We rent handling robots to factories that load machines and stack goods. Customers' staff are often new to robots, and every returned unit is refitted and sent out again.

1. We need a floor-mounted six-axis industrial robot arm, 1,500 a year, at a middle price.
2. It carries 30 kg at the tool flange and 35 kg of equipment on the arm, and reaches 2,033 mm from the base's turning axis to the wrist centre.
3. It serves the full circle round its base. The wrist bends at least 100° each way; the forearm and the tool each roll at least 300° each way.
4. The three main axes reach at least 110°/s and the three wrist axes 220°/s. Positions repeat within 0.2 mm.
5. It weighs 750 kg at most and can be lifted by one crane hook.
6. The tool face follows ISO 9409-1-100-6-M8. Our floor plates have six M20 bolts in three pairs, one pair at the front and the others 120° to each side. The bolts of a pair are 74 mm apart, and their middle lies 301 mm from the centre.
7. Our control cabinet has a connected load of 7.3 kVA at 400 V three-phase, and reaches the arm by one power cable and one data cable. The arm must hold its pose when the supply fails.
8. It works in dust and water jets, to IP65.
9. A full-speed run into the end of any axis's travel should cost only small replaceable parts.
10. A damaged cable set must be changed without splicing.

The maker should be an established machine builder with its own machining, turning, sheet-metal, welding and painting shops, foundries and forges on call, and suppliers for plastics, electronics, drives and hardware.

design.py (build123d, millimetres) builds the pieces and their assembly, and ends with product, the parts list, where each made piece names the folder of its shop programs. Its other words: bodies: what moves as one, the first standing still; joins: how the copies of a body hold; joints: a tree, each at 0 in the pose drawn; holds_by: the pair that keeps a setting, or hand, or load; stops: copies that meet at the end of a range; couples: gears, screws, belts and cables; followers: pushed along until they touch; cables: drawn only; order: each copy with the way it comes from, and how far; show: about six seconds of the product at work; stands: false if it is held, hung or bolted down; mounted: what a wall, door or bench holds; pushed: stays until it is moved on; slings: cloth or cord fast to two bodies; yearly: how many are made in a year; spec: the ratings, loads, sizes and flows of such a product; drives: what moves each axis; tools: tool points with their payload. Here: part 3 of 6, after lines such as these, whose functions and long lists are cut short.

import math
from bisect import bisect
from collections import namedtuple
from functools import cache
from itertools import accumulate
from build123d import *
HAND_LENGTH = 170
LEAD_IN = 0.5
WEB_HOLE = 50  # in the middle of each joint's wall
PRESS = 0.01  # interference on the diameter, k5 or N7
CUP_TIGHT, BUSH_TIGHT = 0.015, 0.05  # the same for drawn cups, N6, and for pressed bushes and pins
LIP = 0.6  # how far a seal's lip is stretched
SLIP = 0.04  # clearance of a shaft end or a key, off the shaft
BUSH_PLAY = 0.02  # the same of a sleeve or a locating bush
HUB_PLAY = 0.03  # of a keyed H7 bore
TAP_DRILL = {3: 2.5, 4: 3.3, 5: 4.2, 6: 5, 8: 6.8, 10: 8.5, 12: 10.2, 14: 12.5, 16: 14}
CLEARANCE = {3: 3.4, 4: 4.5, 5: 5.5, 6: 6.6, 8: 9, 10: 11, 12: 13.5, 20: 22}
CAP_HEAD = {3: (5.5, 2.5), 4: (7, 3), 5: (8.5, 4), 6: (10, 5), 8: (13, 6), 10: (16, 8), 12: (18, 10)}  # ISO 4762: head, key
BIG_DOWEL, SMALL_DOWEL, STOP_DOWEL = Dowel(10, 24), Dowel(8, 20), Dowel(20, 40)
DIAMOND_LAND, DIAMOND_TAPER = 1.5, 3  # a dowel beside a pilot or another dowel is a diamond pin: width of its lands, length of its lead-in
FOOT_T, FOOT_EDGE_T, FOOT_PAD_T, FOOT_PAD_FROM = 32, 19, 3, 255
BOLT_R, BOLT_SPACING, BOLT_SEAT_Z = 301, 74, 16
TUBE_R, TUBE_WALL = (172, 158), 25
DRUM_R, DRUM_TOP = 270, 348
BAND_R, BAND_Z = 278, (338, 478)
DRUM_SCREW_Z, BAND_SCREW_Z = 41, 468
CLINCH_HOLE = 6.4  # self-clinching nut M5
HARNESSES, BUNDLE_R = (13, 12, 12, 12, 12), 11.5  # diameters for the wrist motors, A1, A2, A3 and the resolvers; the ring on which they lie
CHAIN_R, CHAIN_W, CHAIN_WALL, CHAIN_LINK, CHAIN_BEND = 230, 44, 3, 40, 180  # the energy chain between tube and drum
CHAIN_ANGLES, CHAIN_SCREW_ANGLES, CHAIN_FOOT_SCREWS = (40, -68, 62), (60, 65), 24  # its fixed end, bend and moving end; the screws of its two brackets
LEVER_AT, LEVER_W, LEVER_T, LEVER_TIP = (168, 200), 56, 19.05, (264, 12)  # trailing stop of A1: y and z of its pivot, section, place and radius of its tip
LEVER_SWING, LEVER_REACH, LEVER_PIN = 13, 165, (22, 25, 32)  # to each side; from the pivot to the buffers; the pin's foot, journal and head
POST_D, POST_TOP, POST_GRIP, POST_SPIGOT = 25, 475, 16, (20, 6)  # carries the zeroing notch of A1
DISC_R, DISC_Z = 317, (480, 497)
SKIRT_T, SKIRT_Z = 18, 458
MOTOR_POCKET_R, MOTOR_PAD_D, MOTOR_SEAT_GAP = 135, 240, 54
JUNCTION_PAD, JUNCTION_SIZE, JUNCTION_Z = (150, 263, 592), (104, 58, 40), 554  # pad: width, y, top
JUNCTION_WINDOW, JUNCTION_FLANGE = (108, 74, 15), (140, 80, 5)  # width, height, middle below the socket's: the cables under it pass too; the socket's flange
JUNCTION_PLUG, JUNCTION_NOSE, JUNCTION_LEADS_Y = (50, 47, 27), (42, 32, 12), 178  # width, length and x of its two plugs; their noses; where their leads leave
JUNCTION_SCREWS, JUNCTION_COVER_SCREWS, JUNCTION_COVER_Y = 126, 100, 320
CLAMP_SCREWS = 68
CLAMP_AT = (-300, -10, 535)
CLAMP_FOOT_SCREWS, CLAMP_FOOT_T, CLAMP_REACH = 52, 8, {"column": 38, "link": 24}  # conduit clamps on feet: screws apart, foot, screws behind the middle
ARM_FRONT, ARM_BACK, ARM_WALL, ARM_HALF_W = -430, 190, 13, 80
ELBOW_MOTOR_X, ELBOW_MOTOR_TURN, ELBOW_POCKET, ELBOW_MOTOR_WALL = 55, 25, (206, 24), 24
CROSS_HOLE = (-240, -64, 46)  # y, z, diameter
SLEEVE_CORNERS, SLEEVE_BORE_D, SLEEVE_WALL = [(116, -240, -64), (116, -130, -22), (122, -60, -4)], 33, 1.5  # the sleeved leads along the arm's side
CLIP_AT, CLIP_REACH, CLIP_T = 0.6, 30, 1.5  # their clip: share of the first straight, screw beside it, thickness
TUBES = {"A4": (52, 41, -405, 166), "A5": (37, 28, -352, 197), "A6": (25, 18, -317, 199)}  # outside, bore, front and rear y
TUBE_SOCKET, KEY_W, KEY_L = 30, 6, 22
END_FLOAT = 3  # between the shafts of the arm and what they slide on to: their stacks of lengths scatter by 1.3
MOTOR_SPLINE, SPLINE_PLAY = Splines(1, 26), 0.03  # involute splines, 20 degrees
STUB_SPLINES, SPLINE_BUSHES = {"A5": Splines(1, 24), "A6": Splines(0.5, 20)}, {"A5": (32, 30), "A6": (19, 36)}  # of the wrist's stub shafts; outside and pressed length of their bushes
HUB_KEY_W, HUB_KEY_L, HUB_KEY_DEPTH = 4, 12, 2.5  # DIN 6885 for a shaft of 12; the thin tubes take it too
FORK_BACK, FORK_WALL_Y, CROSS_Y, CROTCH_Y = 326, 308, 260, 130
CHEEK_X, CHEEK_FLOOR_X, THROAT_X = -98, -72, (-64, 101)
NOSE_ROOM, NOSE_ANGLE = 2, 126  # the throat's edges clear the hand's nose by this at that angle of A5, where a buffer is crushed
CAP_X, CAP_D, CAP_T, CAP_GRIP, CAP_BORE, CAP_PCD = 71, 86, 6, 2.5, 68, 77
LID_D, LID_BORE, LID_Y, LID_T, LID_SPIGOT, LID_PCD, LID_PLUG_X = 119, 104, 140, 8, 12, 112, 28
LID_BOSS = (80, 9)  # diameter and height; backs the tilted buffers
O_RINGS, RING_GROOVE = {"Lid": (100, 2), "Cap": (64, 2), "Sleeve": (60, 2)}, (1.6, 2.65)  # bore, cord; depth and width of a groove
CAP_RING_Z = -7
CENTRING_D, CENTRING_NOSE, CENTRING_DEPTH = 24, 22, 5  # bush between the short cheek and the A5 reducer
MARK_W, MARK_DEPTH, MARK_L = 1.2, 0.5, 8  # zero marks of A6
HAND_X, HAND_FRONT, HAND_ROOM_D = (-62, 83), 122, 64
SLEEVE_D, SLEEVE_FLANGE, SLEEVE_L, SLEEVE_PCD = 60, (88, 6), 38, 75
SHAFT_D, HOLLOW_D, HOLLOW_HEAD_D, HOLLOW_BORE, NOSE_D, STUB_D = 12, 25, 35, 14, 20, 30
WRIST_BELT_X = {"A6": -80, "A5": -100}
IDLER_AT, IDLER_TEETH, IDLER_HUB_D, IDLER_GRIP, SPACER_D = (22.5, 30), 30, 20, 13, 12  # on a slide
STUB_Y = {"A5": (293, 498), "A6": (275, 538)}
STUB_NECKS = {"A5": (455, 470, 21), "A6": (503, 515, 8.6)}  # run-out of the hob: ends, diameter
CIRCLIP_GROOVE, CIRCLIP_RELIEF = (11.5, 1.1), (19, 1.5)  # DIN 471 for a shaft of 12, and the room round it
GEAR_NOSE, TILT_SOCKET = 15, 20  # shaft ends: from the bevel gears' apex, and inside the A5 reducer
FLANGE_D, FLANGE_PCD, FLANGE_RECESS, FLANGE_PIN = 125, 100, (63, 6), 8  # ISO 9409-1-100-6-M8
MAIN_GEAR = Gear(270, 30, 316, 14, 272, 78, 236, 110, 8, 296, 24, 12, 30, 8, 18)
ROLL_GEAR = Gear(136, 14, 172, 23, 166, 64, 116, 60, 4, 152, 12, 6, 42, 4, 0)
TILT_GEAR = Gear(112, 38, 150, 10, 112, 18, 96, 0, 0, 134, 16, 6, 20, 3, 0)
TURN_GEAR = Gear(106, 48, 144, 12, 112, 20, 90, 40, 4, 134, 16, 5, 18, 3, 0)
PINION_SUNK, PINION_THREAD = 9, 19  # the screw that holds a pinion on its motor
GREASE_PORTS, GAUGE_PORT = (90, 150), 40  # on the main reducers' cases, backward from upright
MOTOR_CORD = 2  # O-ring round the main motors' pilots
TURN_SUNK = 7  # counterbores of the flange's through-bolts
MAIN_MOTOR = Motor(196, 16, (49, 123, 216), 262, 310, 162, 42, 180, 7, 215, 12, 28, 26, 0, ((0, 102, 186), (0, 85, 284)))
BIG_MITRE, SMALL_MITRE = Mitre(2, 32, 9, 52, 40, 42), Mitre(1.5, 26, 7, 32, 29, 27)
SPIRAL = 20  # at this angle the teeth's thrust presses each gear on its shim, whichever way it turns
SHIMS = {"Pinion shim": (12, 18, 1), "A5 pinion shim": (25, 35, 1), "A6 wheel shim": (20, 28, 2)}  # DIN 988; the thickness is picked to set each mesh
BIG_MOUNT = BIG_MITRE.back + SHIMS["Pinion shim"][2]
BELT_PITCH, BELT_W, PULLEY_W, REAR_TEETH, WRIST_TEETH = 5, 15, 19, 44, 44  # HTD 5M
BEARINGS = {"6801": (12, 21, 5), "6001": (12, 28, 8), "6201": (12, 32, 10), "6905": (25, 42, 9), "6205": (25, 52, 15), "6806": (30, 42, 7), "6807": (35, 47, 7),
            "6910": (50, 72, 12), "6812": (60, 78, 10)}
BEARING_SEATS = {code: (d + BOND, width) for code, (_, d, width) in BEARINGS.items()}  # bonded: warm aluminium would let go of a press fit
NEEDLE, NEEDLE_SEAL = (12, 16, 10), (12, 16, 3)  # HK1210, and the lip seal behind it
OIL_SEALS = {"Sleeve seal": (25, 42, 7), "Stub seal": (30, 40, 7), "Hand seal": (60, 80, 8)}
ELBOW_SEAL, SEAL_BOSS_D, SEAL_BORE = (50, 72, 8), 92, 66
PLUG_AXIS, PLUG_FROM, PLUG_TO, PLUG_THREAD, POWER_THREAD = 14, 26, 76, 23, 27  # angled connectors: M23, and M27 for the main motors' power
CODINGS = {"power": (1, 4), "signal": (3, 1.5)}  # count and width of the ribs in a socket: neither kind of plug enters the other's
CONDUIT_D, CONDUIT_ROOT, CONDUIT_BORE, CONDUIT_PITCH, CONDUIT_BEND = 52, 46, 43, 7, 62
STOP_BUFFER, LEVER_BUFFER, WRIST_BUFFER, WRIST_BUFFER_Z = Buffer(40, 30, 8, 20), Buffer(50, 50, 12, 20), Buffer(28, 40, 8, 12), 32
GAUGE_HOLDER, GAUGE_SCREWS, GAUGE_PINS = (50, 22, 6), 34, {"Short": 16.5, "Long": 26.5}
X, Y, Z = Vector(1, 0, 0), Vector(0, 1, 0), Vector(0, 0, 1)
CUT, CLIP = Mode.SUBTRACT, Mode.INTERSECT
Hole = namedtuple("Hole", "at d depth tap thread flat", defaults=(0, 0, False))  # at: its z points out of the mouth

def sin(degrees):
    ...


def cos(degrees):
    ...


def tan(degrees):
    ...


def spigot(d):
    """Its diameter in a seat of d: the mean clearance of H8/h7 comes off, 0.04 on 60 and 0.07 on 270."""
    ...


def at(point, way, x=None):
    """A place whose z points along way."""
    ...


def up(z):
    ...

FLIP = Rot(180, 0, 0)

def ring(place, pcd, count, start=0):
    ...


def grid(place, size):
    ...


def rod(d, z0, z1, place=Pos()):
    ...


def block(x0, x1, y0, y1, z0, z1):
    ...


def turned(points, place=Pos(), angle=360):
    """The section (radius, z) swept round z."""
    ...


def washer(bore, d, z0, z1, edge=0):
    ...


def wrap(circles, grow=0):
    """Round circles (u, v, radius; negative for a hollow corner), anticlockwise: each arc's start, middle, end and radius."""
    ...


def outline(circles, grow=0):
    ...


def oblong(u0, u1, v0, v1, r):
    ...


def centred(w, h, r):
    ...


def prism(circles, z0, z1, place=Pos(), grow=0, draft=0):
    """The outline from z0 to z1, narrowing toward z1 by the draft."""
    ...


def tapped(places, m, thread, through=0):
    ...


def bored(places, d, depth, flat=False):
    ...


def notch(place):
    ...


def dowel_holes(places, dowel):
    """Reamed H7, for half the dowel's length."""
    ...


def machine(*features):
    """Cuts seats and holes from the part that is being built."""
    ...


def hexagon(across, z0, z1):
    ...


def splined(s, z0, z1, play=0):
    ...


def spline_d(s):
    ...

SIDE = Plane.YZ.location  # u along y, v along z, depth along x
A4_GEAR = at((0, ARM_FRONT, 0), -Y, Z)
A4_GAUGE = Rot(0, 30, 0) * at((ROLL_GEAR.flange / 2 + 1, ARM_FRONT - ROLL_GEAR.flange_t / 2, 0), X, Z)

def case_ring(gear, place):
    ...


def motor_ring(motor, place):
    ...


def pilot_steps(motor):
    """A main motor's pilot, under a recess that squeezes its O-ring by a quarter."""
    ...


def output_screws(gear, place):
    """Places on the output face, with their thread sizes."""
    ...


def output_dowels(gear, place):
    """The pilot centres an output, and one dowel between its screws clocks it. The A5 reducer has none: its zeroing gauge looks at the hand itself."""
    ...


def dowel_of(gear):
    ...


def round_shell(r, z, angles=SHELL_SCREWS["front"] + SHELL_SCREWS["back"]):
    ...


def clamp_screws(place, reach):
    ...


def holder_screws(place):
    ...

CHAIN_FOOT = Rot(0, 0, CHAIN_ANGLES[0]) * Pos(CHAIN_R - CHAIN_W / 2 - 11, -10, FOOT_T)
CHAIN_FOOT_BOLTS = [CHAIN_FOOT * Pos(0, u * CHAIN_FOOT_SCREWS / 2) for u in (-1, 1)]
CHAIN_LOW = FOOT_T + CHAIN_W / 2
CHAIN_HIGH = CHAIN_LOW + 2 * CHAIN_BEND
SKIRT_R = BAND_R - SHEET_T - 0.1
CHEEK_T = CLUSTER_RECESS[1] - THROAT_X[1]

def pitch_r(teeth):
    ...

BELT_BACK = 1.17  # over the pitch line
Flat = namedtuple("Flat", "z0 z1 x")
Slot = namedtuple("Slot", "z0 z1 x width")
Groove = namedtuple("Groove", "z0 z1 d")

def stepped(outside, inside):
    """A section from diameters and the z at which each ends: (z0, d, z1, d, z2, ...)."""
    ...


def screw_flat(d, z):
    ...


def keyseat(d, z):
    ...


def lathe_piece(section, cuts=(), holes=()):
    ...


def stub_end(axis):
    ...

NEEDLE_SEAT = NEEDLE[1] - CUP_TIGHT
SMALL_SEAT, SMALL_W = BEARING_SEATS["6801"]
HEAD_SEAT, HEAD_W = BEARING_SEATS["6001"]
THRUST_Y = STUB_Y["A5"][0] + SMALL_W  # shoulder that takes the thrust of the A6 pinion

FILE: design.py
A5_KEY_Z = BIG_MITRE.back - HUB_KEY_L / 2 - 1
STUB_NEEDLE_Y = STUB_Y["A5"][1] - NEEDLE_SEAL[2] - NEEDLE[2]
MIDDLE_STUB = (stepped((STUB_Y["A5"][0], HOLLOW_D + PRESS, FORK_BACK - ROLL_GEAR.pilot_t, STUB_D - BUSH_PLAY, STUB_NECKS["A5"][0], spline_d(STUB_SPLINES["A5"]), STUB_Y["A5"][1]),
                       (STUB_Y["A5"][0], SMALL_SEAT, THRUST_Y, CIRCLIP_RELIEF[0], THRUST_Y + CIRCLIP_RELIEF[1], HOLLOW_BORE, STUB_NEEDLE_Y, NEEDLE_SEAT, STUB_Y["A5"][1])),
               [keyseat(HOLLOW_D, CROSS_Y + A5_KEY_Z), *stub_end("A5")])
APEX = CHEEK_FLOOR_X  # of the bevel gears, along a sleeve's z
PULLEY_Z = {axis: CHEEK_FLOOR_X - x for axis, x in WRIST_BELT_X.items()}
HOLLOW_Z = (APEX + GEAR_NOSE, PULLEY_Z["A6"] + PULLEY_W)
HOLLOW_BEARING_Z, HOLLOW_KEY_Z = HOLLOW_Z[1] - HEAD_W, HUB_KEY_L / 2 - 1.5  # the key counts from its pulley's face
HOLLOW_SHAFT = (stepped((HOLLOW_Z[0], NOSE_D - BUSH_PLAY, LEAD_IN - SLEEVE_L, HOLLOW_D + PRESS, SLEEVE_FLANGE[1], HOLLOW_HEAD_D, HOLLOW_Z[1]),
                        (HOLLOW_Z[0], NEEDLE_SEAT, HOLLOW_Z[0] + NEEDLE[2] + NEEDLE_SEAL[2], HOLLOW_BORE, HOLLOW_BEARING_Z - CIRCLIP_RELIEF[1], HEAD_SEAT - 4, HOLLOW_BEARING_Z, HEAD_SEAT, HOLLOW_Z[1])),
                [screw_flat(NOSE_D, APEX + SMALL_MITRE.screw - 0.5), keyseat(HOLLOW_HEAD_D, PULLEY_Z["A6"] + HOLLOW_KEY_Z)])
SHAFT_END = PULLEY_Z["A5"] + PULLEY_W
TILT_END = APEX - HAND_X[1] + TILT_GEAR.sunk - TILT_SOCKET
SMALL_KEY_Z = SMALL_MITRE.back - HUB_KEY_L / 2 - 2
CROSS_START = APEX - BIG_MOUNT - BEARINGS["6201"][2]
RODS = {  # hardened and ground shafts: their ends, with those of each bearing seat between them; cuts
    "cross": ((CROSS_START, CROSS_START, APEX - BIG_MOUNT, HOLLOW_BEARING_Z, HOLLOW_Z[1], SHAFT_END), [keyseat(SHAFT_D, APEX - A5_KEY_Z), keyseat(SHAFT_D, SHAFT_END - PULLEY_W / 2)]),
    "tilt": ((TILT_END, HOLLOW_BEARING_Z, HOLLOW_Z[1], SHAFT_END), [Flat(TILT_END - 2, TILT_END + TILT_SOCKET + 2, SHAFT_D / 2 - 1.5), keyseat(SHAFT_D, SHAFT_END - PULLEY_W / 2),
                                                                    Groove(HOLLOW_BEARING_Z - CIRCLIP_GROOVE[1], HOLLOW_BEARING_Z, CIRCLIP_GROOVE[0])]),
    "stub": ((STUB_Y["A6"][0], THRUST_Y - SMALL_W, THRUST_Y, STUB_Y["A6"][1]), [keyseat(SHAFT_D, CROSS_Y + SMALL_KEY_Z), Groove(THRUST_Y, THRUST_Y + CIRCLIP_GROOVE[1], CIRCLIP_GROOVE[0]), *stub_end("A6")])}


def rod_lands(name):
    """Diameter and ends of each length: h6 under needles and hubs, k5 under ball bearings."""
    ends = RODS[name][0]
    return [(SHAFT_D + PRESS * (k % 2), z0, z1) for k, (z0, z1) in enumerate(zip(ends, ends[1:])) if z1 > z0]


def rod_sizes(name):
    (z0, *_, z1), cuts = RODS[name]
    lands = [v for d, _, end in rod_lands(name) for v in (d, end)]
    if name == "stub":  # its splines are thinner, and pass the seal's lip
        lands[-1:] = STUB_NECKS["A6"][0], spline_d(STUB_SPLINES["A6"]), z1
    return stepped((z0, *lands), (z0, 0, z1)), cuts


def make_ground_shaft(name):
    return lathe_piece(*rod_sizes(name))


def make_middle_stub_shaft():
    return lathe_piece(*MIDDLE_STUB)


@cache
def make_hollow_shaft():
    return lathe_piece(*HOLLOW_SHAFT)


# The wrist belts stand with 270 and 240 N at the most. That is 320 N on a 6001 (C 5.1 kN) and 1040 N on the outer 6205 (C 14 kN): 63,000 and 38,000 h at a third of top speed.
SLEEVE_BORE, SLEEVE_SEAT = BEARINGS["6205"][1] - PRESS, BEARINGS["6205"][2]
SLEEVE_SEAL_Z = SLEEVE_FLANGE[1] - SLEEVE_SEAT - 2 - OIL_SEALS["Sleeve seal"][2]
SLEEVE = stepped((-SLEEVE_L, SLEEVE_D - BUSH_PLAY, 0, *SLEEVE_FLANGE), (-SLEEVE_L, SLEEVE_BORE, SLEEVE_SEAT - SLEEVE_L, OIL_SEALS["Sleeve seal"][1], SLEEVE_FLANGE[1] - SLEEVE_SEAT, SLEEVE_BORE, SLEEVE_FLANGE[1]))
SLEEVE_BOLTS = ring(up(SLEEVE_FLANGE[1]), SLEEVE_PCD, 4, 45)
SUNK_D = 11.2  # ISO 10642 M5


@cache
def make_bearing_sleeve():
    with BuildPart() as sleeve:
        add(lathe_piece(SLEEVE, holes=bored(SLEEVE_BOLTS, CLEARANCE[5], SLEEVE_FLANGE[1] + 1)))
        add([turned([(0, -SUNK_D / 2), (SUNK_D / 2, 0), (0, 0)], p) for p in SLEEVE_BOLTS], mode=CUT)
    return sleeve.part


def ring_groove(d, z):
    return Groove(z - RING_GROOVE[1] / 2, z + RING_GROOVE[1] / 2, d - 2 * RING_GROOVE[0])


CAP_END = BIG_MOUNT - CAP_X
CAP_FLOOR = CAP_END + BEARINGS["6201"][2]
BEARING_CAP = (stepped((CAP_END, spigot(CAP_BORE), 0, CAP_D, CAP_T), (CAP_END, BEARING_SEATS["6201"][0], CAP_FLOOR, 26, CAP_FLOOR + 3, 0, CAP_T)), [ring_groove(CAP_BORE, CAP_RING_Z)],
               bored(ring(up(CAP_T), CAP_PCD, 3), 7.5, CAP_T - CAP_GRIP, True) + bored(ring(up(CAP_GRIP), CAP_PCD, 3), CLEARANCE[4], 4))
LID_TOP = LID_T + LID_BOSS[1]
# An overrun of A5 at full speed brings 209 J. Each buffer lies square to the hand's nose at NOSE_ANGLE, where it is crushed by 24: that is 264 J at 11 kN,
# and 1140 N m at the reducer, which bears five times its rating.
LID_BUFFERS = [Pos(0, u * WRIST_BUFFER_Z, LID_T) * Rot(u * (90 - NOSE_ANGLE), 0, 0) for u in (-1, 1)]
LID_PLUGS, LID_BOLTS = [Pos(u * LID_PLUG_X, 0, LID_TOP) for u in (-1, 1)], ring(up(LID_T), LID_PCD, 4, 45)  # one fills the neck with oil, the other lets its air out meanwhile
FORK_LID = (stepped((-LID_SPIGOT, LID_BORE - 0.1, 0, LID_D, LID_T, LID_BOSS[0], LID_TOP), (-LID_SPIGOT, 0, LID_TOP)), [ring_groove(LID_BORE, -LID_SPIGOT / 2)],
            bored([p * up(14) for p in LID_BUFFERS], WRIST_BUFFER.d + 2, 14, True) + tapped(LID_BUFFERS, WRIST_BUFFER.m, WRIST_BUFFER.stud + 2)
            + tapped(LID_PLUGS, 14, LID_TOP + LID_SPIGOT + 3, LID_TOP + LID_SPIGOT + 4) + bored(LID_BOLTS, CLEARANCE[4], LID_T + 1))
CENTRING_L = CHEEK_T + CENTRING_DEPTH - 0.5
CENTRING_BUSH = (stepped((-CENTRING_L, CENTRING_NOSE - BUSH_PLAY, -CHEEK_T + 0.5, CENTRING_D + BUSH_TIGHT, 0), (-CENTRING_L, 0, 0)), [], tapped([Pos()], 14, CENTRING_L + 3, CENTRING_L + 4))
PIN_JOURNAL = LEVER_T + 1
PIVOT_PIN = (stepped((2 - TUBE_WALL, LEVER_PIN[0] + BUSH_TIGHT, 0, LEVER_PIN[1] - 0.2, PIN_JOURNAL, LEVER_PIN[2], PIN_JOURNAL + 5), (2 - TUBE_WALL, 0, PIN_JOURNAL + 5)), [], [])
POST_L = POST_TOP - FOOT_T
ZEROING_POST = (stepped((-POST_SPIGOT[1], POST_SPIGOT[0] - BUSH_PLAY, 0, POST_D, POST_L), (-POST_SPIGOT[1], 0, POST_L)), [], tapped([up(-POST_SPIGOT[1]) * FLIP], 12, 23) + notch(up(POST_L)))
FLANGE_T = HAND_LENGTH - HAND_FRONT - TURN_GEAR.out_z
FLANGE_FACE = up(FLANGE_T)
TOOL_FLANGE = (stepped((0, FLANGE_D, FLANGE_T), (0, TURN_GEAR.pilot, TURN_GEAR.pilot_t + 1, 0, FLANGE_T - FLANGE_RECESS[1], FLANGE_RECESS[0], FLANGE_T)), [Slot(-2, MARK_L, FLANGE_D / 2 - MARK_DEPTH, MARK_W)],
               dowel_holes([p * FLIP for p in output_dowels(TURN_GEAR, Pos())], SMALL_DOWEL) + tapped(ring(FLANGE_FACE, FLANGE_PCD, 6, 30), 8, 14) + bored(ring(FLANGE_FACE, FLANGE_PCD, 1), FLANGE_PIN, 10)
               + tapped([p * FLIP for p, m in output_screws(TURN_GEAR, Pos())], 6, 12))


def make_bearing_cap():
    return lathe_piece(*BEARING_CAP)


def make_fork_lid():
    return lathe_piece(*FORK_LID)


def make_centring_bush():
    return lathe_piece(*CENTRING_BUSH)


def make_pivot_pin():
    return lathe_piece(*PIVOT_PIN)


def make_zeroing_post():
    return lathe_piece(*ZEROING_POST)


def make_tool_flange():
    return lathe_piece(*TOOL_FLANGE)


# ================================================================ bought: cycloidal reducers
# z = 0 on the case's seat, the output looks along +z. Pins and lobes are inside the unit
def zones(g):
    """The case's bore radius, and the z of the carrier's back and of the discs' back and front."""
    back = g.spur - g.sunk
    return g.out_d / 2 + 1, back, back + round(0.25 * (g.out_z - back)), back + round(0.6 * (g.out_z - back))


def ball_rows(g):
    _, back, z0, z1 = zones(g)
    return [(back + z0) / 2, z1 + g.ball + 3]


def hoop(r, cord, z=0):
    return up(z) * Solid.make_torus(r, cord / 2)


def posts(g, grow=0):
    r, _, z0, z1 = zones(g)
    near, far, wide = round(0.47 * r) - grow, round(0.84 * r) + grow, 24 + 2 * grow
    return [turned([(near, z0), (far, z0), (far, z1), (near, z1)], Rot(0, 0, a - wide), 2 * wide) for a in (0, 120, 240)]


def cranks(g):
    return ring(Pos(), 128, 3, 60) if g.spur else []


def case_grip(g):
    return g.out_z - 9 if g is ROLL_GEAR else g.flange_t


def case_ports(g):
    """For grease, and the last one of the shoulder's size for a zeroing cartridge; its notch is inside the unit."""
    angles = GREASE_PORTS + (GAUGE_PORT,) * (g is MAIN_GEAR) if g.spur else ()
    return [Rot(0, 0, a) * at((g.body / 2, 0, g.out_z - 12), X) for a in angles]


ROLL_PAD = A4_GEAR.inverse() * A4_GAUGE


@cache
def make_gear_case(g):
    r, front = zones(g)[0], g.out_z - 2
    with BuildPart() as case:
        add(turned(stepped((-g.sunk, spigot(g.spigot), 0, g.flange, g.flange_t, g.body, front), (-g.sunk, 2 * r, front - 5, 2 * r + 7, front))))
        if g is ROLL_GEAR:  # pad of the zeroing holder; a push rod inside the unit carries the pin's stroke on to the notch
            add(prism(centred(GAUGE_HOLDER[0] + 2, GAUGE_HOLDER[1], 4), -12, 0, ROLL_PAD))
            machine(bored(holder_screws(ROLL_PAD), 5, 9.5, True), bored([ROLL_PAD], 11, 22, True))
        for port in case_ports(g):
            machine(bored([port], 10, 10, True), bored([port], 5, g.body / 2 - r + 1, True))
        add([hoop(r, 2 * g.ball + 0.06, z) for z in ball_rows(g)], mode=CUT)
        add(washer(g.spigot - 3.2, g.spigot + 1, -9.4, -6.6), mode=CUT)
        machine(bored(case_ring(g, up(case_grip(g))), CLEARANCE[g.m], case_grip(g) + 1, True))
        if g is ROLL_GEAR:
            machine(bored(case_ring(g, up(front)), 11, front - case_grip(g), True))
        if g is TURN_GEAR:  # at zero the tool flange's mark stands over this one
            add(block(g.flange / 2 - MARK_L, g.flange, -MARK_W / 2, MARK_W / 2, g.flange_t - MARK_DEPTH, g.out_z), mode=CUT)
    return case.part


@cache
def make_gear_output(g):
    r, back, z0, z1 = zones(g)
    with BuildPart() as carrier:
        add([washer(0, g.out_d, back, z0, LEAD_IN), washer(0, g.out_d, z1, g.out_z, LEAD_IN), *posts(g)])
        if g.pilot:
            add(washer(0, spigot(g.pilot), g.out_z - 2, g.out_z + g.pilot_t, LEAD_IN))
        add([hoop(r, 2 * g.ball + 0.06, z) for z in ball_rows(g)], mode=CUT)
        add(rod(g.input_d + 0.06, back, z0 if g.spur else g.out_z - 6), mode=CUT)
        if g.spur:
            add([rod(30.06, back, z1 + 10, p) for p in cranks(g)], mode=CUT)
        if g is ROLL_GEAR:
            add([rod(OIL_SEALS["Stub seal"][1], 0, 2 * g.out_z), rod(BEARINGS["6905"][1] + 2, g.out_z + g.pilot_t - 0.2, 2 * g.out_z)], mode=CUT)
        if g is TILT_GEAR:  # the centring recess, and the way for oil
            add([rod(CENTRING_NOSE, g.out_z - CENTRING_DEPTH, g.out_z), rod(TAP_DRILL[14], 0, g.out_z)], mode=CUT)
        else:
            machine(bored(output_dowels(g, up(g.out_z)), dowel_of(g).d, dowel_of(g).length / 2, True))
        if g is TURN_GEAR:
            places = [p * FLIP for p, m in output_screws(g, up(back))]
            machine(bored(places, CLEARANCE[6], g.out_z - back, True), bored(places, 11, TURN_SUNK, True))
        else:
            machine([Hole(p, m, output_thread(g), flat=True) for p, m in output_screws(g, up(g.out_z))])
    return carrier.part


def output_thread(g):
    return 25 if g.spur else 18


@cache
def make_gear_disc(g):
    """One of the two discs, which swing a third of a turn apart."""
    r, _, z0, z1 = zones(g)
    with BuildPart() as disc:
        add(rod(2 * r - 2.4, z0 + 0.2, (z0 + z1) / 2 - 0.2, Pos(1, 0)))
        add([*posts(g, 2), rod(g.input_d + 6.06, z0, z1)], mode=CUT)
        if g.spur:
            add([rod(30.06, z0, z1, p) for p in cranks(g)], mode=CUT)
    return disc.part


def disc_places(g):
    _, _, z0, z1 = zones(g)
    return [Pos(), Pos(0, 0, (z1 - z0) / 2) * Rot(0, 0, 120)]


@cache
def make_gear_crank(g):
    """A crankshaft with its spur wheel."""
    _, back, _, z1 = zones(g)
    with BuildPart() as crank:
        add([rod(30, back - 3, z1 + 10), rod(88, back - 14, back - 2)])
    return crank.part


@cache
def make_gear_balls(g):
    """One row of the angular contact pair."""
    with BuildPart() as row:
        add(hoop(zones(g)[0], 2 * g.ball))
    return row.part


@cache
def make_gear_seal(g):
    return make_lip_seal(g.out_d, g.out_d + 9, 5)


@cache
def make_gear_o_ring(g):
    with BuildPart() as cord:
        add(hoop(g.spigot / 2 - 0.6, 2, -8))
    return cord.part


def keyed_bore(d, key, z0, z1):
    """An H7 bore with a DIN 6885 keyway on +x; key 0 leaves it plain."""
    depth = {4: 1.8, 6: 2.8, 8: 3.3}
    return [rod(d + HUB_PLAY, z0, z1)] + ([block(0, d / 2 + depth[key], -key / 2 - 0.01, key / 2 + 0.01, z0, z1)] if key else [])


def pinion_seat(g):
    return up(zones(g)[1] + 10 - PINION_SUNK)

@cache
def make_gear_input(g):
    _, back, z0, z1 = zones(g)
    with BuildPart() as shaft:
        if g.spur:  # pinion shaft, splined to the motor
            motor = -MOTOR_SEAT_GAP if g is MAIN_GEAR else -ARM_HALF_W - ELBOW_MOTOR_X
            mouth, floor = motor + MAIN_MOTOR.pilot_t + 2, motor + MAIN_MOTOR.shaft_l
            add(turned(stepped((mouth, WEB_HOLE - 6 if g is MAIN_GEAR else ELBOW_SEAL[0], back - 15, 38, back - 1, g.input_d, back + 10), (mouth, 0, back + 10))))
            add([splined(MOTOR_SPLINE, mouth, floor, SPLINE_PLAY), rod(MAIN_MOTOR.shaft - 4 * MOTOR_SPLINE.module, mouth, floor), rod(CLEARANCE[8], mouth, 0), rod(14, 0, PINION_SUNK, pinion_seat(g))], mode=CUT)
        else:
            start = {ROLL_GEAR: TUBES["A4"][2] + TUBE_SOCKET - ARM_FRONT, TILT_GEAR: g.sunk, TURN_GEAR: HAND_FRONT - SMALL_MITRE.back - SHIMS["Pinion shim"][2]}[g]
            add([washer(0, g.input_d, -start, g.out_z - 7, LEAD_IN), rod(g.input_d + 6, z0 + 0.05, z1 - 0.05)])
        if g is ROLL_GEAR:
            add(prism([(0, z, KEY_W / 2) for z in (5 - start, KEY_L - 1 - start)], g.input_d / 2 - 2, g.input_d / 2 + 2.5, SIDE))
            add(rod(36, -start, g.out_z), mode=CUT)
        if g is TILT_GEAR:
            add(rod(SHAFT_D + HUB_PLAY, -start, TILT_SOCKET - start) & block(-9, SHAFT_D / 2 - 1.5 + HUB_PLAY / 2, -9, 9, -start, 0), mode=CUT)
        if g is TURN_GEAR:
            add(washer(0, SHAFT_D, GEAR_NOSE - HAND_FRONT, 2 - start, LEAD_IN))
            key = keyseat(SHAFT_D, SMALL_KEY_Z - HAND_FRONT)
            add(prism([(0, z, key.width / 2) for z in key[:2]], key.x, key.x + key.width, SIDE), mode=CUT)
    return shaft.part


# ================================================================ bought: servo motors
# z = 0 on the flange, the shaft points along +z, the sockets stand on +y.
def motor_zones(m):
    """Bore of the housing, journal, and z of the stator's two ends and the brake's two ends."""
    return round(0.85 * m.width), m.shaft + 3, -m.flange_t - 10, -round(0.68 * m.length), -round(0.72 * m.length), 18 - m.length


def motor_bearings(m):
    return [up(-m.flange_t), up(-m.length)]


@cache
def make_motor_housing(m):
    bore, journal = motor_zones(m)[:2]
    corner, notch = m.pcd / 2 * cos(45), CAP_HEAD[m.m][0] / 2 + 3
    with BuildSketch() as ribbed:
        Rectangle(m.width, m.width)
        with GridLocations(2 * corner + m.width / 2, 2 * corner + m.width / 2, 2, 2):
            RectangleRounded(m.width / 2 + 2 * notch, m.width / 2 + 2 * notch, notch, mode=CUT)
        fillet([v for v in vertices() if max(abs(v.X), abs(v.Y)) > m.width / 2 - 0.1], 4)
    with BuildPart() as cap:
        with BuildSketch(Plane.XY.offset(-m.length)):
            Rectangle(m.cap_w, m.cap_w)
            chamfer(vertices(), m.cap_w / 5)
            fillet(vertices(), 8)
        extrude(amount=m.length - m.cap)
        chamfer(cap.faces().sort_by(Axis.Z)[0].edges(), 5)
        add(turned([(0, -m.cap - 19), (m.knob / 2 - 4, -m.cap - 19), (m.knob / 2, -m.cap - 15), (m.knob / 2, -m.cap - 4), (m.cap_w / 2 - 12, -m.cap), (0, -m.cap)]))
        add(block(-1.5, 1.5, -m.knob, m.knob, -m.cap - 19, -m.cap - 16), mode=CUT)  # slot of the protective cap
        seat, head = -m.length - 12, round(m.cap_w / 19)
        for p in grid(up(seat), (0.75 * m.cap_w,) * 2):  # the cover's screws, in their notches
            add(rod(head + 4, -m.cap - seat - 1, 0, p) - (rod(head, -0.6 * head, 0, p) - p * hexagon(head / 2, -head, -1)), mode=CUT)
    with BuildPart() as housing:
        add(prism(centred(m.width, m.width, m.width / 10), -m.flange_t, 0))
        extrude(ribbed.sketch, -m.length)
        add([block(-m.width, m.width, -m.width, m.width, -z - 1.5, -z + 1.5) - Solid.extrude(up(-z - 1.5) * offset(ribbed.sketch, -2.5, mode=Mode.PRIVATE).face(), Z * 3) for z in m.seams], mode=CUT)
        add([cap.part, washer(0, spigot(m.pilot), -2, m.pilot_t, LEAD_IN)])
        add([rod(20, (m.width if z < m.length else m.cap_w) / 2 - y - 4, 0, at((x, y, -z), Y)) for x, y, z in m.sockets])
        add(turned([(0, 9), (journal / 2 + 0.1, 9), (journal / 2 + 0.1, 12 - m.flange_t), (journal, 12 - m.flange_t), (journal, -m.flange_t), (bore / 2, -m.flange_t), (bore / 2, 12 - m.length),
                    (journal, 12 - m.length), (journal, -m.length), (journal / 2 + 2, -m.length), (journal / 2 + 2, -m.length - 4), (journal + 4, -m.length - 4), (journal + 4, 6 - m.cap), (0, 6 - m.cap)]), mode=CUT)
        machine(bored(motor_ring(m, up(-m.flange_t)), CLEARANCE[m.m], m.flange_t + 1, True))
    return housing.part


@cache
def make_motor_stator(m):
    bore, _, z1, z0, _, _ = motor_zones(m)
    gap = m.width / 4 + 0.5
    with BuildPart() as stator:  # the stack and its end windings
        add(turned([(gap + 3, z0), (bore / 2 - 6, z0), (bore / 2 - 6, z0 + 14), (bore / 2, z0 + 14), (bore / 2, z1 - 14), (bore / 2 - 6, z1 - 14), (bore / 2 - 6, z1),
                    (gap + 3, z1), (gap + 3, z1 - 14), (gap, z1 - 14), (gap, z0 + 14), (gap + 3, z0 + 14)]))
    return stator.part


@cache
def make_motor_rotor(m):
    _, journal, z1, z0, b1, _ = motor_zones(m)
    with BuildPart() as rotor:  # resolver rotor, journals, brake disc, magnets, and the splined or keyed shaft
        add(turned(stepped((8 - m.cap, journal, 12.05 - m.length, journal + 6, b1 - 9, m.width / 2, b1 - 5, journal + 6, z0 + 14, m.width / 2, z1 - 14, journal + 6, -m.flange_t - 0.05,
                            journal, m.pilot_t, m.shaft, m.shaft_l), (8 - m.cap, 0, m.shaft_l))))
        if m.key:
            add(prism([(0, z, m.key / 2) for z in (m.pilot_t + 3 + m.key / 2, m.shaft_l - 2 - m.key / 2)], m.shaft / 2 - 3, m.shaft / 2 + 2.5, SIDE))
        else:
            add(rod(2 * m.shaft, m.pilot_t + 1, m.shaft_l) - splined(MOTOR_SPLINE, m.pilot_t + 1, m.shaft_l), mode=CUT)
            machine(bored([up(m.shaft_l)], 8, PINION_THREAD))
    return rotor.part


@cache
def make_motor_brake(m):
    bore, journal, _, _, z1, z0 = motor_zones(m)
    with BuildPart() as brake:
        add(washer(journal + 10, bore, z0, z1))
        add(rod(m.width / 2 + 2, z1 - 9.2, z1 - 4.8), mode=CUT)
    return brake.part


@cache
def make_motor_resolver(m):
    journal = motor_zones(m)[1]
    with BuildPart() as resolver:
        add(washer(journal + 1, 2 * journal + 8, 8 - m.cap, -m.length - 4))
    return resolver.part


@cache
def make_motor_bearing(m):
    journal = motor_zones(m)[1]
    with BuildPart() as bearing:
        add(washer(journal + 0.02, 2 * journal, 0, 12, LEAD_IN))
    return bearing.part


@cache
def make_motor_seal(m):
    with BuildPart() as cord:
        add(hoop((m.pilot + MOTOR_CORD) / 2, MOTOR_CORD, pilot_steps(m)[0][1] / 2))
    return cord.part


def sockets(m, place, heading):
    """The power and the resolver socket: z along the stem, x the way in which the plug leaves."""
    return [place * at((x, y, -z), Y, Vector(cos(heading), 0, sin(heading))) for x, y, z in m.sockets]


PLUG = at((0, 0, PLUG_AXIS), X)


def coding_ribs(thread, coding, play=0):
    count, width = CODINGS[coding]
    return [p * block(thread / 2 - 4 - play, thread / 2 - 2, -width / 2 - play, width / 2 + play, PLUG_FROM - 2, PLUG_FROM + 6 + play) for p in ring(Pos(), 0, count)]


@cache
def make_motor_socket(thread, coding):
    with BuildPart() as socket:
        add([washer(0, thread + 1, 0, PLUG_AXIS + (thread + 1) / 2, 3), rod(thread - 2, 0, PLUG_FROM - 6, PLUG), rod(thread, PLUG_FROM - 8, PLUG_FROM + 6, PLUG)])
        add(rod(thread - 5, PLUG_FROM - 2, PLUG_FROM + 6, PLUG), mode=CUT)
        add([PLUG * rib for rib in coding_ribs(thread, coding)])
    return socket.part


@cache
def make_motor_plug(thread, coding):
    with BuildPart() as plug:
        add(turned(stepped((PLUG_FROM - 6, thread + 3, PLUG_FROM + 10, thread - 1, PLUG_TO - 14, thread + 1, PLUG_TO - 3, thread - 7, PLUG_TO), (PLUG_FROM - 6, thread, PLUG_FROM + 7, 0, PLUG_TO))))
        add(washer(0, thread - 5.3, PLUG_FROM - 1, PLUG_FROM + 9, LEAD_IN))
        add(coding_ribs(thread, coding, 0.15), mode=CUT)
    return plug.part


# ================================================================ bought: gears, belts, bearings and seals
@cache
def make_mitre_gear(g, bore, key, hand, phase):
    """Spiral bevel gear, 1 to 1: the apex at the origin, the keyway on +x and the set screw opposite; a tooth's heel stands phase pitches from the keyway."""
    pitch = g.module * g.teeth / 2
    cone = pitch / cos(45)
    toe, base = 1 - g.face / cone, cone * cos(20)
    involute = lambda r: math.tan(math.acos(base / r)) - math.acos(base / r)
    def flank(h, side):
        r = cone + h
        a = (math.pi * g.module / 4 - 0.06 * g.module) / cone + involute(cone) - involute(max(r, base))
        h = r * math.cos(a) - cone
        return Vector(pitch + h * cos(45), side * r * math.sin(a), pitch - h * sin(45))
    left, right = ([flank(h * g.module, side) for h in (-1.4, 0, 0.95)] for side in (-1, 1))
    slices = [Rot(0, 0, hand * math.degrees(tan(SPIRAL) * math.log(f) / sin(45)))
              * Wire([Edge.make_three_point_arc(*(p * f for p in left)), Edge.make_line(left[2] * f, right[2] * f),
                      Edge.make_three_point_arc(*(p * f for p in right[::-1])), Edge.make_line(right[0] * f, left[0] * f)]) for f in (1, (1 + toe) / 2, toe)]
    root = Vector(pitch - 1.25 * g.module * cos(45), pitch + 1.25 * g.module * sin(45))
    heel, front = root * 1.01, root * (toe - 0.01)
    hub = [(g.hub / 2, g.back - 6), (bore / 2 + 3, g.back - 6), (bore / 2 + 3, g.back)] if g is BIG_MITRE else [(g.hub / 2, g.back)]
    recess = [(bore / 2, STUB_Y["A5"][0] - CROSS_Y), (15.5, STUB_Y["A5"][0] - CROSS_Y), (15.5, front.Y)] if g is BIG_MITRE else [(bore / 2, front.Y)]
    with BuildPart() as gear:
        add(turned([(front.X, front.Y), (heel.X, heel.Y), (heel.X - 2, heel.Y + 2), (g.hub / 2, heel.Y + 2), *hub, (bore / 2, g.back), *recess]))
        with PolarLocations(0, g.teeth, phase * 360 / g.teeth):
            add(Solid.make_loft(slices))
        add([*keyed_bore(bore, key, 0, g.back), rod(4, 0, g.hub, at((0, 0, g.screw), -X if key else X))], mode=CUT)
    return gear.part


def toothed_rim(teeth, z0, z1):
    r = pitch_r(teeth) - 0.572
    with BuildPart() as rim:
        with BuildSketch(Plane.XY.offset(z0)):
            Circle(r)
            with PolarLocations(r - 0.55, teeth, 180 / teeth):
                Circle(1.6, mode=CUT)
        extrude(amount=z1 - z0)
    return rim.part


@cache
def make_pulley(teeth, bore, hub_d, hub_l, key, flanged):
    """HTD 5M, from z = 0 up; the hub lies below z = 0, or above if its length is negative. One pulley of each pair has no flanges, so that it slips into the belt."""
    rim = 2 * pitch_r(teeth) + (4 if flanged else -5.6)
    with BuildPart() as pulley:
        add(toothed_rim(teeth, 1.5, PULLEY_W - 1.5))
        add([rod(rim, z, z + 1.5) for z in (0, PULLEY_W - 1.5)] + [rod(hub_d, *((-hub_l, 0) if hub_l > 0 else (PULLEY_W, PULLEY_W - hub_l)))])
        add([*keyed_bore(bore, key, -50, 50), rod(4, 0, 50, at((0, 0, PULLEY_W / 2), -X))], mode=CUT)
    return pulley.part


def idler_balls(grow):
    return [hoop(IDLER_HUB_D / 2, 3 + grow, z) for z in (5, PULLEY_W - 5)]


@cache
def make_idler_pulley():
    with BuildPart() as pulley:
        add(toothed_rim(IDLER_TEETH, 1, PULLEY_W - 1))
        add([rod(IDLER_HUB_D + 1, 0, PULLEY_W), *idler_balls(0.04)], mode=CUT)
    return pulley.part


@cache
def make_idler_hub():
    with BuildPart() as hub_:  # the inner rings and balls of its two bearings
        add([washer(6.1, IDLER_HUB_D - 1, 0, PULLEY_W - 1), *idler_balls(0)])
        add(rod(11, IDLER_GRIP, PULLEY_W), mode=CUT)
    return hub_.part


def belt_wheels(teeth, span, idler):
    """Two like pulleys, one at the origin and one at x = span, and an idler that bends out the run on -y."""
    return [(0, 0, pitch_r(teeth)), *([(idler, -IDLER_AT[0], pitch_r(IDLER_TEETH))] if idler else []), (span, 0, pitch_r(teeth))]


def belt_line(teeth, span, idler):
    """The point h outside the pitch line at s along the slack belt, from the far pulley on; all the stretch is drawn into the idler's run."""
    arcs, edges = wrap(belt_wheels(teeth, span, idler)), []
    for before, arc in zip(arcs[-1:] + arcs[:-1], arcs):
        edges += [Edge.make_line(before[2], arc[0]), Edge.make_three_point_arc(*arc[:3])]
    ends, half = list(accumulate(e.length for e in edges)), span + teeth * BELT_PITCH / 2
    def point(s, h):
        s = s % (2 * half)
        s += (ends[-1] - 2 * half) * min(max((s - half) / span, 0), 1)
        k = min(bisect(ends, s), len(edges) - 1)
        t = 1 - (ends[k] - s) / edges[k].length
        return edges[k] @ t + (edges[k] % t).cross(Z) * h
    return point, round(2 * half / BELT_PITCH)


@cache
def make_belt(teeth, span, idler=0):
    (point, count), edges = belt_line(teeth, span, idler), []
    for k in range(count):
        s = (k + 0.5) * BELT_PITCH
        edges += [Edge.make_three_point_arc(point(s - 1.4, -0.55), point(s, -2.5), point(s + 1.4, -0.55)), Edge.make_line(point(s + 1.4, -0.55), point(s + BELT_PITCH - 1.4, -0.55))]
    with BuildPart() as belt:
        extrude(up((PULLEY_W - BELT_W) / 2) * Face(outline(belt_wheels(teeth, span, idler), BELT_BACK), [Wire(edges)]), BELT_W, Z)
    return belt.part


def idler_place(idler):
    """In its belt's frame, turned so that a groove takes the nearest tooth."""
    (point, count), centre = belt_line(WRIST_TEETH, CROSS_Y, idler), Vector(idler, -IDLER_AT[0])
    tooth = min((point((k + 0.5) * BELT_PITCH, 0) - centre for k in range(count)), key=lambda v: (v + Y * pitch_r(IDLER_TEETH)).length)
    return Pos(centre) * Rot(0, 0, math.degrees(math.atan2(tooth.Y, tooth.X)) - 180 / IDLER_TEETH)


@cache
def make_bearing_ring(code, inner):
    """A sealed ball bearing on z = 0; the balls go with the inner ring."""
    bore, d, width = BEARINGS[code]
    middle, ball = (bore + d) / 2, round((d - bore) / 4, 1)
    with BuildPart() as bearing:
        if inner:
            add([washer(bore, middle - 0.6 * ball, 0, width, 0.3), hoop(middle / 2, ball, width / 2)])
        else:
            add(washer(middle + 0.6 * ball, d, 0, width, 0.3))
            add(hoop(middle / 2, ball + 0.04, width / 2), mode=CUT)
    return bearing.part


@cache
def make_needle_bearing():
    with BuildPart() as bearing:
        add(washer(NEEDLE[0] + 0.03, NEEDLE[1], 0, NEEDLE[2], 0.3))
    return bearing.part


@cache
def make_lip_seal(shaft, d, width):
    """Its open side, at z = 0, faces the grease."""
    t = min(1.5, (d - shaft) / 6)
    with BuildPart() as seal:
        add(turned([(shaft / 2 - LIP * t / 1.5, t / 1.5), (shaft / 2 + t, 0), (shaft / 2 + t, width - t), (d / 2 - t, width - t), (d / 2 - t, 0), (d / 2, 0), (d / 2, width), (shaft / 2 + t / 3, width)]))
    return seal.part


@cache
def make_o_ring(bore, thickness):
    with BuildPart() as cord:
        add(hoop((bore + thickness) / 2, thickness))
    return cord.part


@cache
def make_circlip():
    r = CIRCLIP_GROOVE[0] / 2
    with BuildPart() as clip:  # DIN 471, with its two lugs for the pliers
        with BuildSketch():
            with Locations((0, 0.35)):
                Circle(r + 1.45)
            Rectangle(10, r + 3.3, align=(Align.CENTER, Align.MAX))
            Circle(r + 3.3, mode=CLIP)
            Circle(r, mode=CUT)
            Rectangle(3.3, 2 * r, align=(Align.CENTER, Align.MAX), mode=CUT)
            with Locations((-3.35, -6.55), (3.35, -6.55)):
                Circle(1.7 / 2, mode=CUT)
        extrude(amount=1)
    return clip.part


@cache
def make_key(width, length):
    with BuildPart() as key:
        add(prism([(0, u * (length - width) / 2, width / 2) for u in (-1, 1)], 0, width, SIDE))
    return key.part


SPACER_L, LINE_SPACER = PULLEY_Z["A5"] - PULLEY_Z["A6"], (38, BEARINGS["6806"][1], END_FLOAT)


@cache
def make_spacer(bore, d, length):
    with BuildPart() as spacer:
        add(washer(bore, d, 0, length))
    return spacer.part


def make_shim(name):
    bore, d, t = SHIMS[name]
    return make_spacer(bore + 0.1, d, t)


@cache
def make_dowel(dowel):
    with BuildPart() as pin:
        add(washer(0, dowel.d, 0, dowel.length, LEAD_IN))
    return pin.part


def diamond_lengths(dowel):
    """Of the head, and of the shank, which fills a dowel's seat."""
    return dowel.length // 2 - 2, dowel.length // 2 + 2


@cache
def make_diamond_pin(dowel):
    """The shank lies below z = 0. The head bears only on its two lands, on y; along x it has 0.1 of room to each side in a round H7 hole, for the scatter of its distance from a pilot or a round dowel."""
    r, head_r, (head, shank) = dowel.d / 2, (dowel.d - SLIP) / 2, diamond_lengths(dowel)
    waist = DIAMOND_LAND / 2 + r * tan(30)
    with BuildPart() as pin:
        add(turned([(0, 0), (head_r, 0), (head_r, head - DIAMOND_TAPER), (head_r - DIAMOND_TAPER * tan(15), head), (0, head)]))
        with BuildSketch():
            Polygon((DIAMOND_LAND / 2, -r), (waist, 0), (DIAMOND_LAND / 2, r), (-DIAMOND_LAND / 2, r), (-waist, 0), (-DIAMOND_LAND / 2, -r), align=None)
        extrude(amount=head, mode=CLIP)
        add(turned([(0, -shank), (r - LEAD_IN, -shank), (r, LEAD_IN - shank), (r, 0), (0, 0)]))
    return pin.part


# ================================================================ bought: fittings
@cache
def make_screw(code):
    standard, size = code.split()
    d, length = map(int, size[1:].split("x"))
    shank = [(0, -length), (d / 2 - min(0.12 * d, 0.6), -length), (d / 2, min(0.12 * d, 0.6) - length)]
    head, top, key = {"ISO4762": lambda: ([(d / 2, 0), (CAP_HEAD[d][0] / 2, 0), (CAP_HEAD[d][0] / 2, 0.9 * d), (CAP_HEAD[d][0] / 2 - 0.1 * d, d)], d, CAP_HEAD[d][1]),
                      "ISO7380": lambda: ([(3, 0), (5.25, 0), (5.25, 0.5), (4.75, 1.3), (3.7, 2.4), (2.4, 3.3)], 3.3, 4),
                      "ISO10642": lambda: ([(d / 2, (d - SUNK_D) / 2), (SUNK_D / 2, 0)], 0, 3),
                      "ISO4026": lambda: ([(d / 2, 0)], 0, d / 2),
                      "ISO4017": lambda: ([(d / 2, 0), (15, 0), (17.4, 1.4), (17.4, 11.1), (15, 12.5)], 12.5, 0)}[standard]()
    with BuildPart() as screw:
        add(turned([*shank, *head, (0, top)]))
        add(hexagon(key, top - 0.55 * min(d, length), top) if key else hexagon(30, -length, top), mode=CUT if key else CLIP)
    return screw.part


def make_foot_bolt():
    return make_screw(f"ISO4017 M20x{BOLT_SEAT_Z + 3}")  # the rest of its shank lies in the foundation


@cache
def make_foot_washer():
    with BuildPart() as ring_:
        add(washer(21, 37, 0, 3))
    return ring_.part


@cache
def make_eye_bolt():
    with BuildPart() as eye:  # DIN 580 M16
        add([turned([(0, -27), (8, -27), (8, 0), (17.5, 0), (17.5, 4), (9.5, 12), (0, 12)]), Pos(0, 0, 31) * Rot(90, 0, 0) * hoop(24, 13)])
    return eye.part


@cache
def make_buffer_stud(b):
    with BuildPart() as stud:
        add([rod(b.m, -b.stud, 0), rod(b.d, 0, 2)])
    return stud.part


@cache
def make_buffer_pad(b):
    with BuildPart() as pad:
        add(rod(b.d, 2, b.height))
        fillet(pad.edges().sort_by(Axis.Z)[-1], b.d / 10)
    return pad.part


@cache
def make_grease_plug():
    with BuildPart() as plug:  # DIN 908 M14 x 1.5
        add([rod(14, -12, 0), washer(0, 19, 0, 3, LEAD_IN)])
        add(hexagon(6, -4, 3), mode=CUT)
    return plug.part


@cache
def make_sealing_ring():
    with BuildPart() as ring_:  # DIN 7603
        add(washer(14.2, 18, 0, 1.5))
    return ring_.part


@cache
def make_screw_seal():
    with BuildPart() as ring_:  # DIN 7603
        add(washer(5.2, 9, 0, 1))
    return ring_.part


def make_lock_washer():
    with BuildPart() as ring_:  # DIN 127 B, pressed flat
        add(washer(6.1, 11.8, 0, 1.6))
        add(block(-6, 0, -0.3, 0.3, 0, 1.6), mode=CUT)
    return ring_.part


TOOTHED = {6: (6.4, 11, 0.7), 8: (8.4, 15, 0.8)}  # DIN 6797 A: bore, outside, thickness


@cache
def make_toothed_washer(m):
    bore, d, t = TOOTHED[m]
    with BuildPart() as ring_:  # its teeth bite through the coat, and so earth the sheet; drawn flat
        add(washer(bore, d, 0, t))
        add([p * block(-0.1 * d, 1, -0.07 * d, 0.07 * d, 0, t) for p in ring(Pos(), d, 8)], mode=CUT)
    return ring_.part


@cache
def make_port_plug():
    with BuildPart() as plug:
        add(washer(0, 10, -8, 0, LEAD_IN))
        add(hexagon(5, -4, 0), mode=CUT)
    return plug.part


@cache
def make_clinch_nut():
    with BuildPart() as nut:
        add([washer(5, CLINCH_HOLE, -0.9, 0), washer(5, 8.7, 0, 2)])
    return nut.part


def make_earth_nut():
    with BuildPart() as nut:  # ISO 4032 M6
        add(hexagon(10, 0, 5.2))
        add(turned([(3, 0), (5, 0), (6, 0.6), (6, 4.6), (5, 5.2), (3, 5.2)]), mode=CLIP)
    return nut.part


LUG_END = (19, 0, 2.8)


@cache
def make_earth_lug():
    with BuildPart() as lug:
        add([rod(12, 0, 1), block(0, 13, -2.4, 2.4, 0, 1), rod(5.6, -7, 0, at(LUG_END, X))])
        add(rod(6.4, 0, 1), mode=CUT)
    return lug.part


@cache
def make_gauge_cartridge(pin):
    with BuildPart() as cartridge:  # sprung pin, threaded body and protective cap
        add([turned([(0, -pin), (2, 2 - pin), (2, -8), (5, -8), (5, 0), (0, 0)]), hexagon(14, 0, 4), washer(0, 17, 4, 14, 1)])
        add(block(-1, 1, -9, 9, 12, 14), mode=CUT)
    return cartridge.part


@cache
def make_access_cap(hole):
    r = hole / 2
    with BuildPart() as cap:
        add(turned([(r - 2, -10), (r - 1, -10), (r + 0.35, -8), (r + 0.35, 0), (r + 3, 0), (r + 3, 1.5), (r, 3), (0, 3), (0, 0), (r - 2, 0)]))
    return cap.part


GROMMET_DEPTH = 16


def make_grommet(hole, ports=()):
    """Its wall is squeezed by a fifth. A floor with a port (x, y, d) for each cable seals and grips them; without ports it is open."""
    r, bore = hole / 2 + 0.35, hole / 2 - 1.4
    with BuildPart() as grommet:
        add(turned([(bore, -GROMMET_DEPTH), (r - 0.7, -GROMMET_DEPTH), (r, 1.5 - GROMMET_DEPTH), (r, 0), (r + 4, 0), (r + 4, 2), (bore, 2)]))
        if ports:
            add(rod(2 * bore, -GROMMET_DEPTH, 2 - GROMMET_DEPTH))
            add([rod(d, -GROMMET_DEPTH, 2 - GROMMET_DEPTH, Pos(x, y)) for x, y, d in ports], mode=CUT)
    return grommet.part


def round_tube(edges):
    """Places along a way that is drawn unrolled, x round the base frame's tube and z upward: z follows the way, x points outward."""
    def place(edge, t):
        p, way = edge @ t, edge % t
        return Rot(0, 0, math.degrees(p.X / CHAIN_R)) * at((CHAIN_R, 0, p.Z), (0, way.X, way.Z), X)
    counts = [max(round(e.length / CHAIN_LINK), 2) for e in edges]
    return [place(e, k / count) for e, count in zip(edges, counts) for k in range(count)] + [place(edges[-1], 1)]


def unrolled(angle, z, beyond=0):
    return Vector(math.radians(angle) * CHAIN_R + beyond, 0, z)


CHAIN_TIP = unrolled(CHAIN_ANGLES[1], CHAIN_LOW + CHAIN_BEND, -CHAIN_BEND)
CHAIN_RUNS = {
    "base": round_tube([Edge.make_line(unrolled(CHAIN_ANGLES[0], CHAIN_LOW), unrolled(CHAIN_ANGLES[1], CHAIN_LOW)), Edge.make_tangent_arc(unrolled(CHAIN_ANGLES[1], CHAIN_LOW), -X, CHAIN_TIP)]),
    "column": round_tube([Edge.make_tangent_arc(CHAIN_TIP, Z, unrolled(CHAIN_ANGLES[1], CHAIN_HIGH)), Edge.make_line(unrolled(CHAIN_ANGLES[1], CHAIN_HIGH), unrolled(CHAIN_ANGLES[2], CHAIN_HIGH))])}
CHAIN_SPLIT_Z = CHAIN_HIGH - CHAIN_W / 2 - 0.3
CHAIN_LANES = list(zip(ring(Pos(), 2 * BUNDLE_R, len(HARNESSES)), HARNESSES))
CHAIN_HANGER = (SKIRT_R - SKIRT_T, 14)  # radius of its face, thickness
CHAIN_GRIP = 12


def tube_of(outside, inside):
    return Solid(Shell([*Shell.make_loft(outside, True).faces(), *Shell.make_loft(inside, True).faces(), *(Face(outside[k], [inside[k]]) for k in (0, -1))]))


@cache
def chain_links():
    def section(place, wall):
        a, b = CHAIN_W / 2 - wall, CHAIN_W / 2 - 7 - wall / 2
        return place * Wire.make_polygon([(a, -b), (a, b), (b, a), (-b, a), (-a, b), (-a, -b), (-b, -a), (b, -a)])
    joints = CHAIN_RUNS["base"] + CHAIN_RUNS["column"][1:]
    outside = [section(joints[0], 0), *(section(p * up(z), wall) for p in joints[1:-1] for z, wall in ((-2, 0), (0, 1.5), (2, 0))), section(joints[-1], 0)]
    with BuildPart() as chain:
        add(tube_of(outside, [section(p, CHAIN_WALL) for p in joints]))
        for end in (joints[0] * up(-CHAIN_GRIP), joints[-1]):  # split blocks that grip each cable
            add(Solid.extrude(Face(section(end, 0)), (end * up(CHAIN_GRIP)).position - end.position))
            add([rod(d, 0, CHAIN_GRIP, end * lane) for lane, d in CHAIN_LANES], mode=CUT)
    return chain.part


def make_chain_run(body):
    r, t = CHAIN_HANGER
    with BuildPart() as chain:
        add(chain_links())
        add(rod(2 * DRUM_R, 0, CHAIN_SPLIT_Z), mode=CLIP if body == "base" else CUT)
        if body == "base":
            add([prism(oblong(-9, 9, -22, 22, 4), 0, 6, CHAIN_FOOT), CHAIN_FOOT * block(5, 18, 10, 10 + CHAIN_GRIP, 0, 6)])
            machine(bored([p * up(6) for p in CHAIN_FOOT_BOLTS], CLEARANCE[6], 7))
        else:
            add(turned([(r - t, CHAIN_HIGH + CHAIN_W / 2 - 4), (r, CHAIN_HIGH + CHAIN_W / 2 - 4), (r, BAND_Z[1]), (r - t, BAND_Z[1])], Rot(0, 0, CHAIN_SCREW_ANGLES[0] - 3), CHAIN_SCREW_ANGLES[1] - CHAIN_SCREW_ANGLES[0] + 6))
            machine(bored(round_shell(r, BAND_SCREW_Z, CHAIN_SCREW_ANGLES), 6, t + 1))
    return chain.part


def bent(corners, radius):
    """Straight runs between the corners, which are rounded."""
    corners, edges = [Vector(c) for c in corners], []
    start = corners[0]
    for a, b, c in zip(corners, corners[1:], corners[2:]):
        u, v = (b - a).normalized(), (c - b).normalized()
        cut = radius * tan(u.get_angle(v) / 2)
        if cut > 0.01:
            edges += [Edge.make_line(start, b - u * cut), Edge.make_tangent_arc(b - u * cut, u, start := b + v * cut)]
    return edges + [Edge.make_line(start, corners[-1])]


def frames(marks, across=Z):
    """Places at the (point, direction) marks that do not twist from one to the next."""
    out = []
    for point, way in marks:
        across = (across - way * across.dot(way)).normalized()
        out.append(Plane(point, across, way).location)
    return out


def make_conduit(corners):
    path = Wire(bent(corners, CONDUIT_BEND))
    ribs = round(path.length / CONDUIT_PITCH)
    stations = frames([(path @ t, path % t) for t in ((k + 0.5) / ribs for k in range(ribs))], X)
    outside = [p * up(z) * Wire.make_circle(d / 2) for p in stations for z, d in ((-2, CONDUIT_ROOT), (-1.4, CONDUIT_D), (1.4, CONDUIT_D), (2, CONDUIT_ROOT))]
    inside = [p * Wire.make_circle(CONDUIT_BORE / 2) for p in (stations[0] * up(-2), *stations[2:-2:2], stations[-1] * up(2))]
    with BuildPart() as conduit:
        add(tube_of(outside, inside))
    return conduit.part


def make_arm_clamp():
    with BuildPart() as clamp:  # flanged gland for corrugated conduit
        add([prism([(-34, 0, 8), (0, -0.1, 30), (34, 0, 8), (0, 0.1, 30)], 0, 5), rod(CONDUIT_D + 4, 0, 16), prism(centred(70, 80, 26), 16, 40)])
        add([rod(CROSS_HOLE[2], 0, 16), rod(CONDUIT_D, 16, 40)], mode=CUT)
        machine(bored(ring(up(5), CLAMP_SCREWS, 2), CLEARANCE[5], 6), bored(ring(up(40), CLAMP_SCREWS, 2), 10, 35, True))
    return clamp.part


CLAMP_RISE, CLAMP_HALF, CLAMP_BUSH = CLAMP_AT[2] - DISC_Z[1], 14, 8


@cache
def make_foot_clamp(body):
    reach = CLAMP_REACH[body]
    with BuildPart() as clamp:  # it opens, so that leads are laid in with their plugs on; those in the link arm end in a slit bush that grips them; drawn shut
        add([prism([(-29, 4, 4), (29, 4, 4), (0, CLAMP_RISE, 34)], -CLAMP_HALF, CLAMP_HALF, Plane.XZ.location), prism(oblong(-33, 33, 0, reach + 8, 4), 0, CLAMP_FOOT_T)])
        add([rod(d, -20, end, at((0, 0, CLAMP_RISE), Y)) for d, end in ((CONDUIT_D, CLAMP_HALF - CLAMP_BUSH * (body == "link")), (SLEEVE_BORE_D - 0.8, CLAMP_HALF))], mode=CUT)
        machine(bored(clamp_screws(up(CLAMP_FOOT_T), reach), CLEARANCE[6], CLAMP_FOOT_T + 1))
    return clamp.part


def make_lead_sleeve():
    path = Wire(bent([(ARM_HALF_W - 20, *CROSS_HOLE[:2]), *SLEEVE_CORNERS], CONDUIT_BEND - 10))
    with BuildPart() as sleeve:
        with BuildSketch(Plane(path @ 0, z_dir=path % 0)):
            Circle(SLEEVE_BORE_D / 2 + SLEEVE_WALL)
            Circle(SLEEVE_BORE_D / 2, mode=CUT)
        sweep(path=path)
    return sleeve.part

def make_sleeve_clip():
    d, rise = SLEEVE_BORE_D + 2 * SLEEVE_WALL, SLEEVE_CORNERS[0][0] - ARM_HALF_W
    with BuildPart() as clip:
        add([rod(d + 2 * CLIP_T, -8, 8, at((0, 0, rise), X)), block(-8, 8, d / 2, d / 2 + CLIP_T, 0, rise), block(-8, 8, d / 2, CLIP_REACH, 0, CLIP_T), rod(16, 0, CLIP_T, Pos(0, CLIP_REACH))])
        add([rod(d, -8, 8, at((0, 0, rise), X)), rod(CLEARANCE[6], 0, CLIP_T, Pos(0, CLIP_REACH))], mode=CUT)
    return clip.part


JUNCTION_PORTS = {side: Pos(u * JUNCTION_PLUG[2], 0, -JUNCTION_SIZE[1]) * FLIP for side, u in (("Arm", -1), ("Column", 1))}  # z points out of each socket, into the column's well
JUNCTION_KEYS = {"Arm": -8, "Column": 8}


def junction_nose(side, play=0):
    """A groove at another place keys each plug."""
    width, height, depth = JUNCTION_NOSE
    return prism(centred(width - play, height - play, 4), play - depth, 0) - Pos(JUNCTION_KEYS[side], height / 2) * block(-2 - play, 2 + play, -3 - play, 1, -depth, 0)


def make_junction():
    (width, depth, height), drop = JUNCTION_SIZE, Pos(0, JUNCTION_WINDOW[2])
    with BuildPart() as junction:  # the base's harness ends in it; a screw from the rear draws each of the two plugs home
        add([prism(centred(*JUNCTION_FLANGE[:2], 6), 0, JUNCTION_FLANGE[2], drop), prism(centred(width, height, 5), -depth, 0)])
        add([port * junction_nose(side) for side, port in JUNCTION_PORTS.items()], mode=CUT)
        machine(bored([drop * Pos(u * JUNCTION_SCREWS / 2, 0, JUNCTION_FLANGE[2]) for u in (-1, 1)], CLEARANCE[6], JUNCTION_FLANGE[2] + 1),
                bored([Pos(u * JUNCTION_PLUG[2], 0, JUNCTION_FLANGE[2]) for u in (-1, 1)], CLEARANCE[5], depth, True))
    return junction.part


JUNCTION_PLUG_THREAD = up(0.3 - JUNCTION_NOSE[2]) * FLIP


def make_junction_plug(side):
    with BuildPart() as plug:  # its leads leave at the side
        add(prism(centred(JUNCTION_PLUG[0], JUNCTION_SIZE[2], 5), 0, JUNCTION_PLUG[1]))
        fillet(plug.faces().sort_by(Axis.Z)[-1].edges(), 3)
        add(junction_nose(side, 0.3))
        machine(bored([JUNCTION_PLUG_THREAD], 5, JUNCTION_NOSE[2], True))
    return plug.part
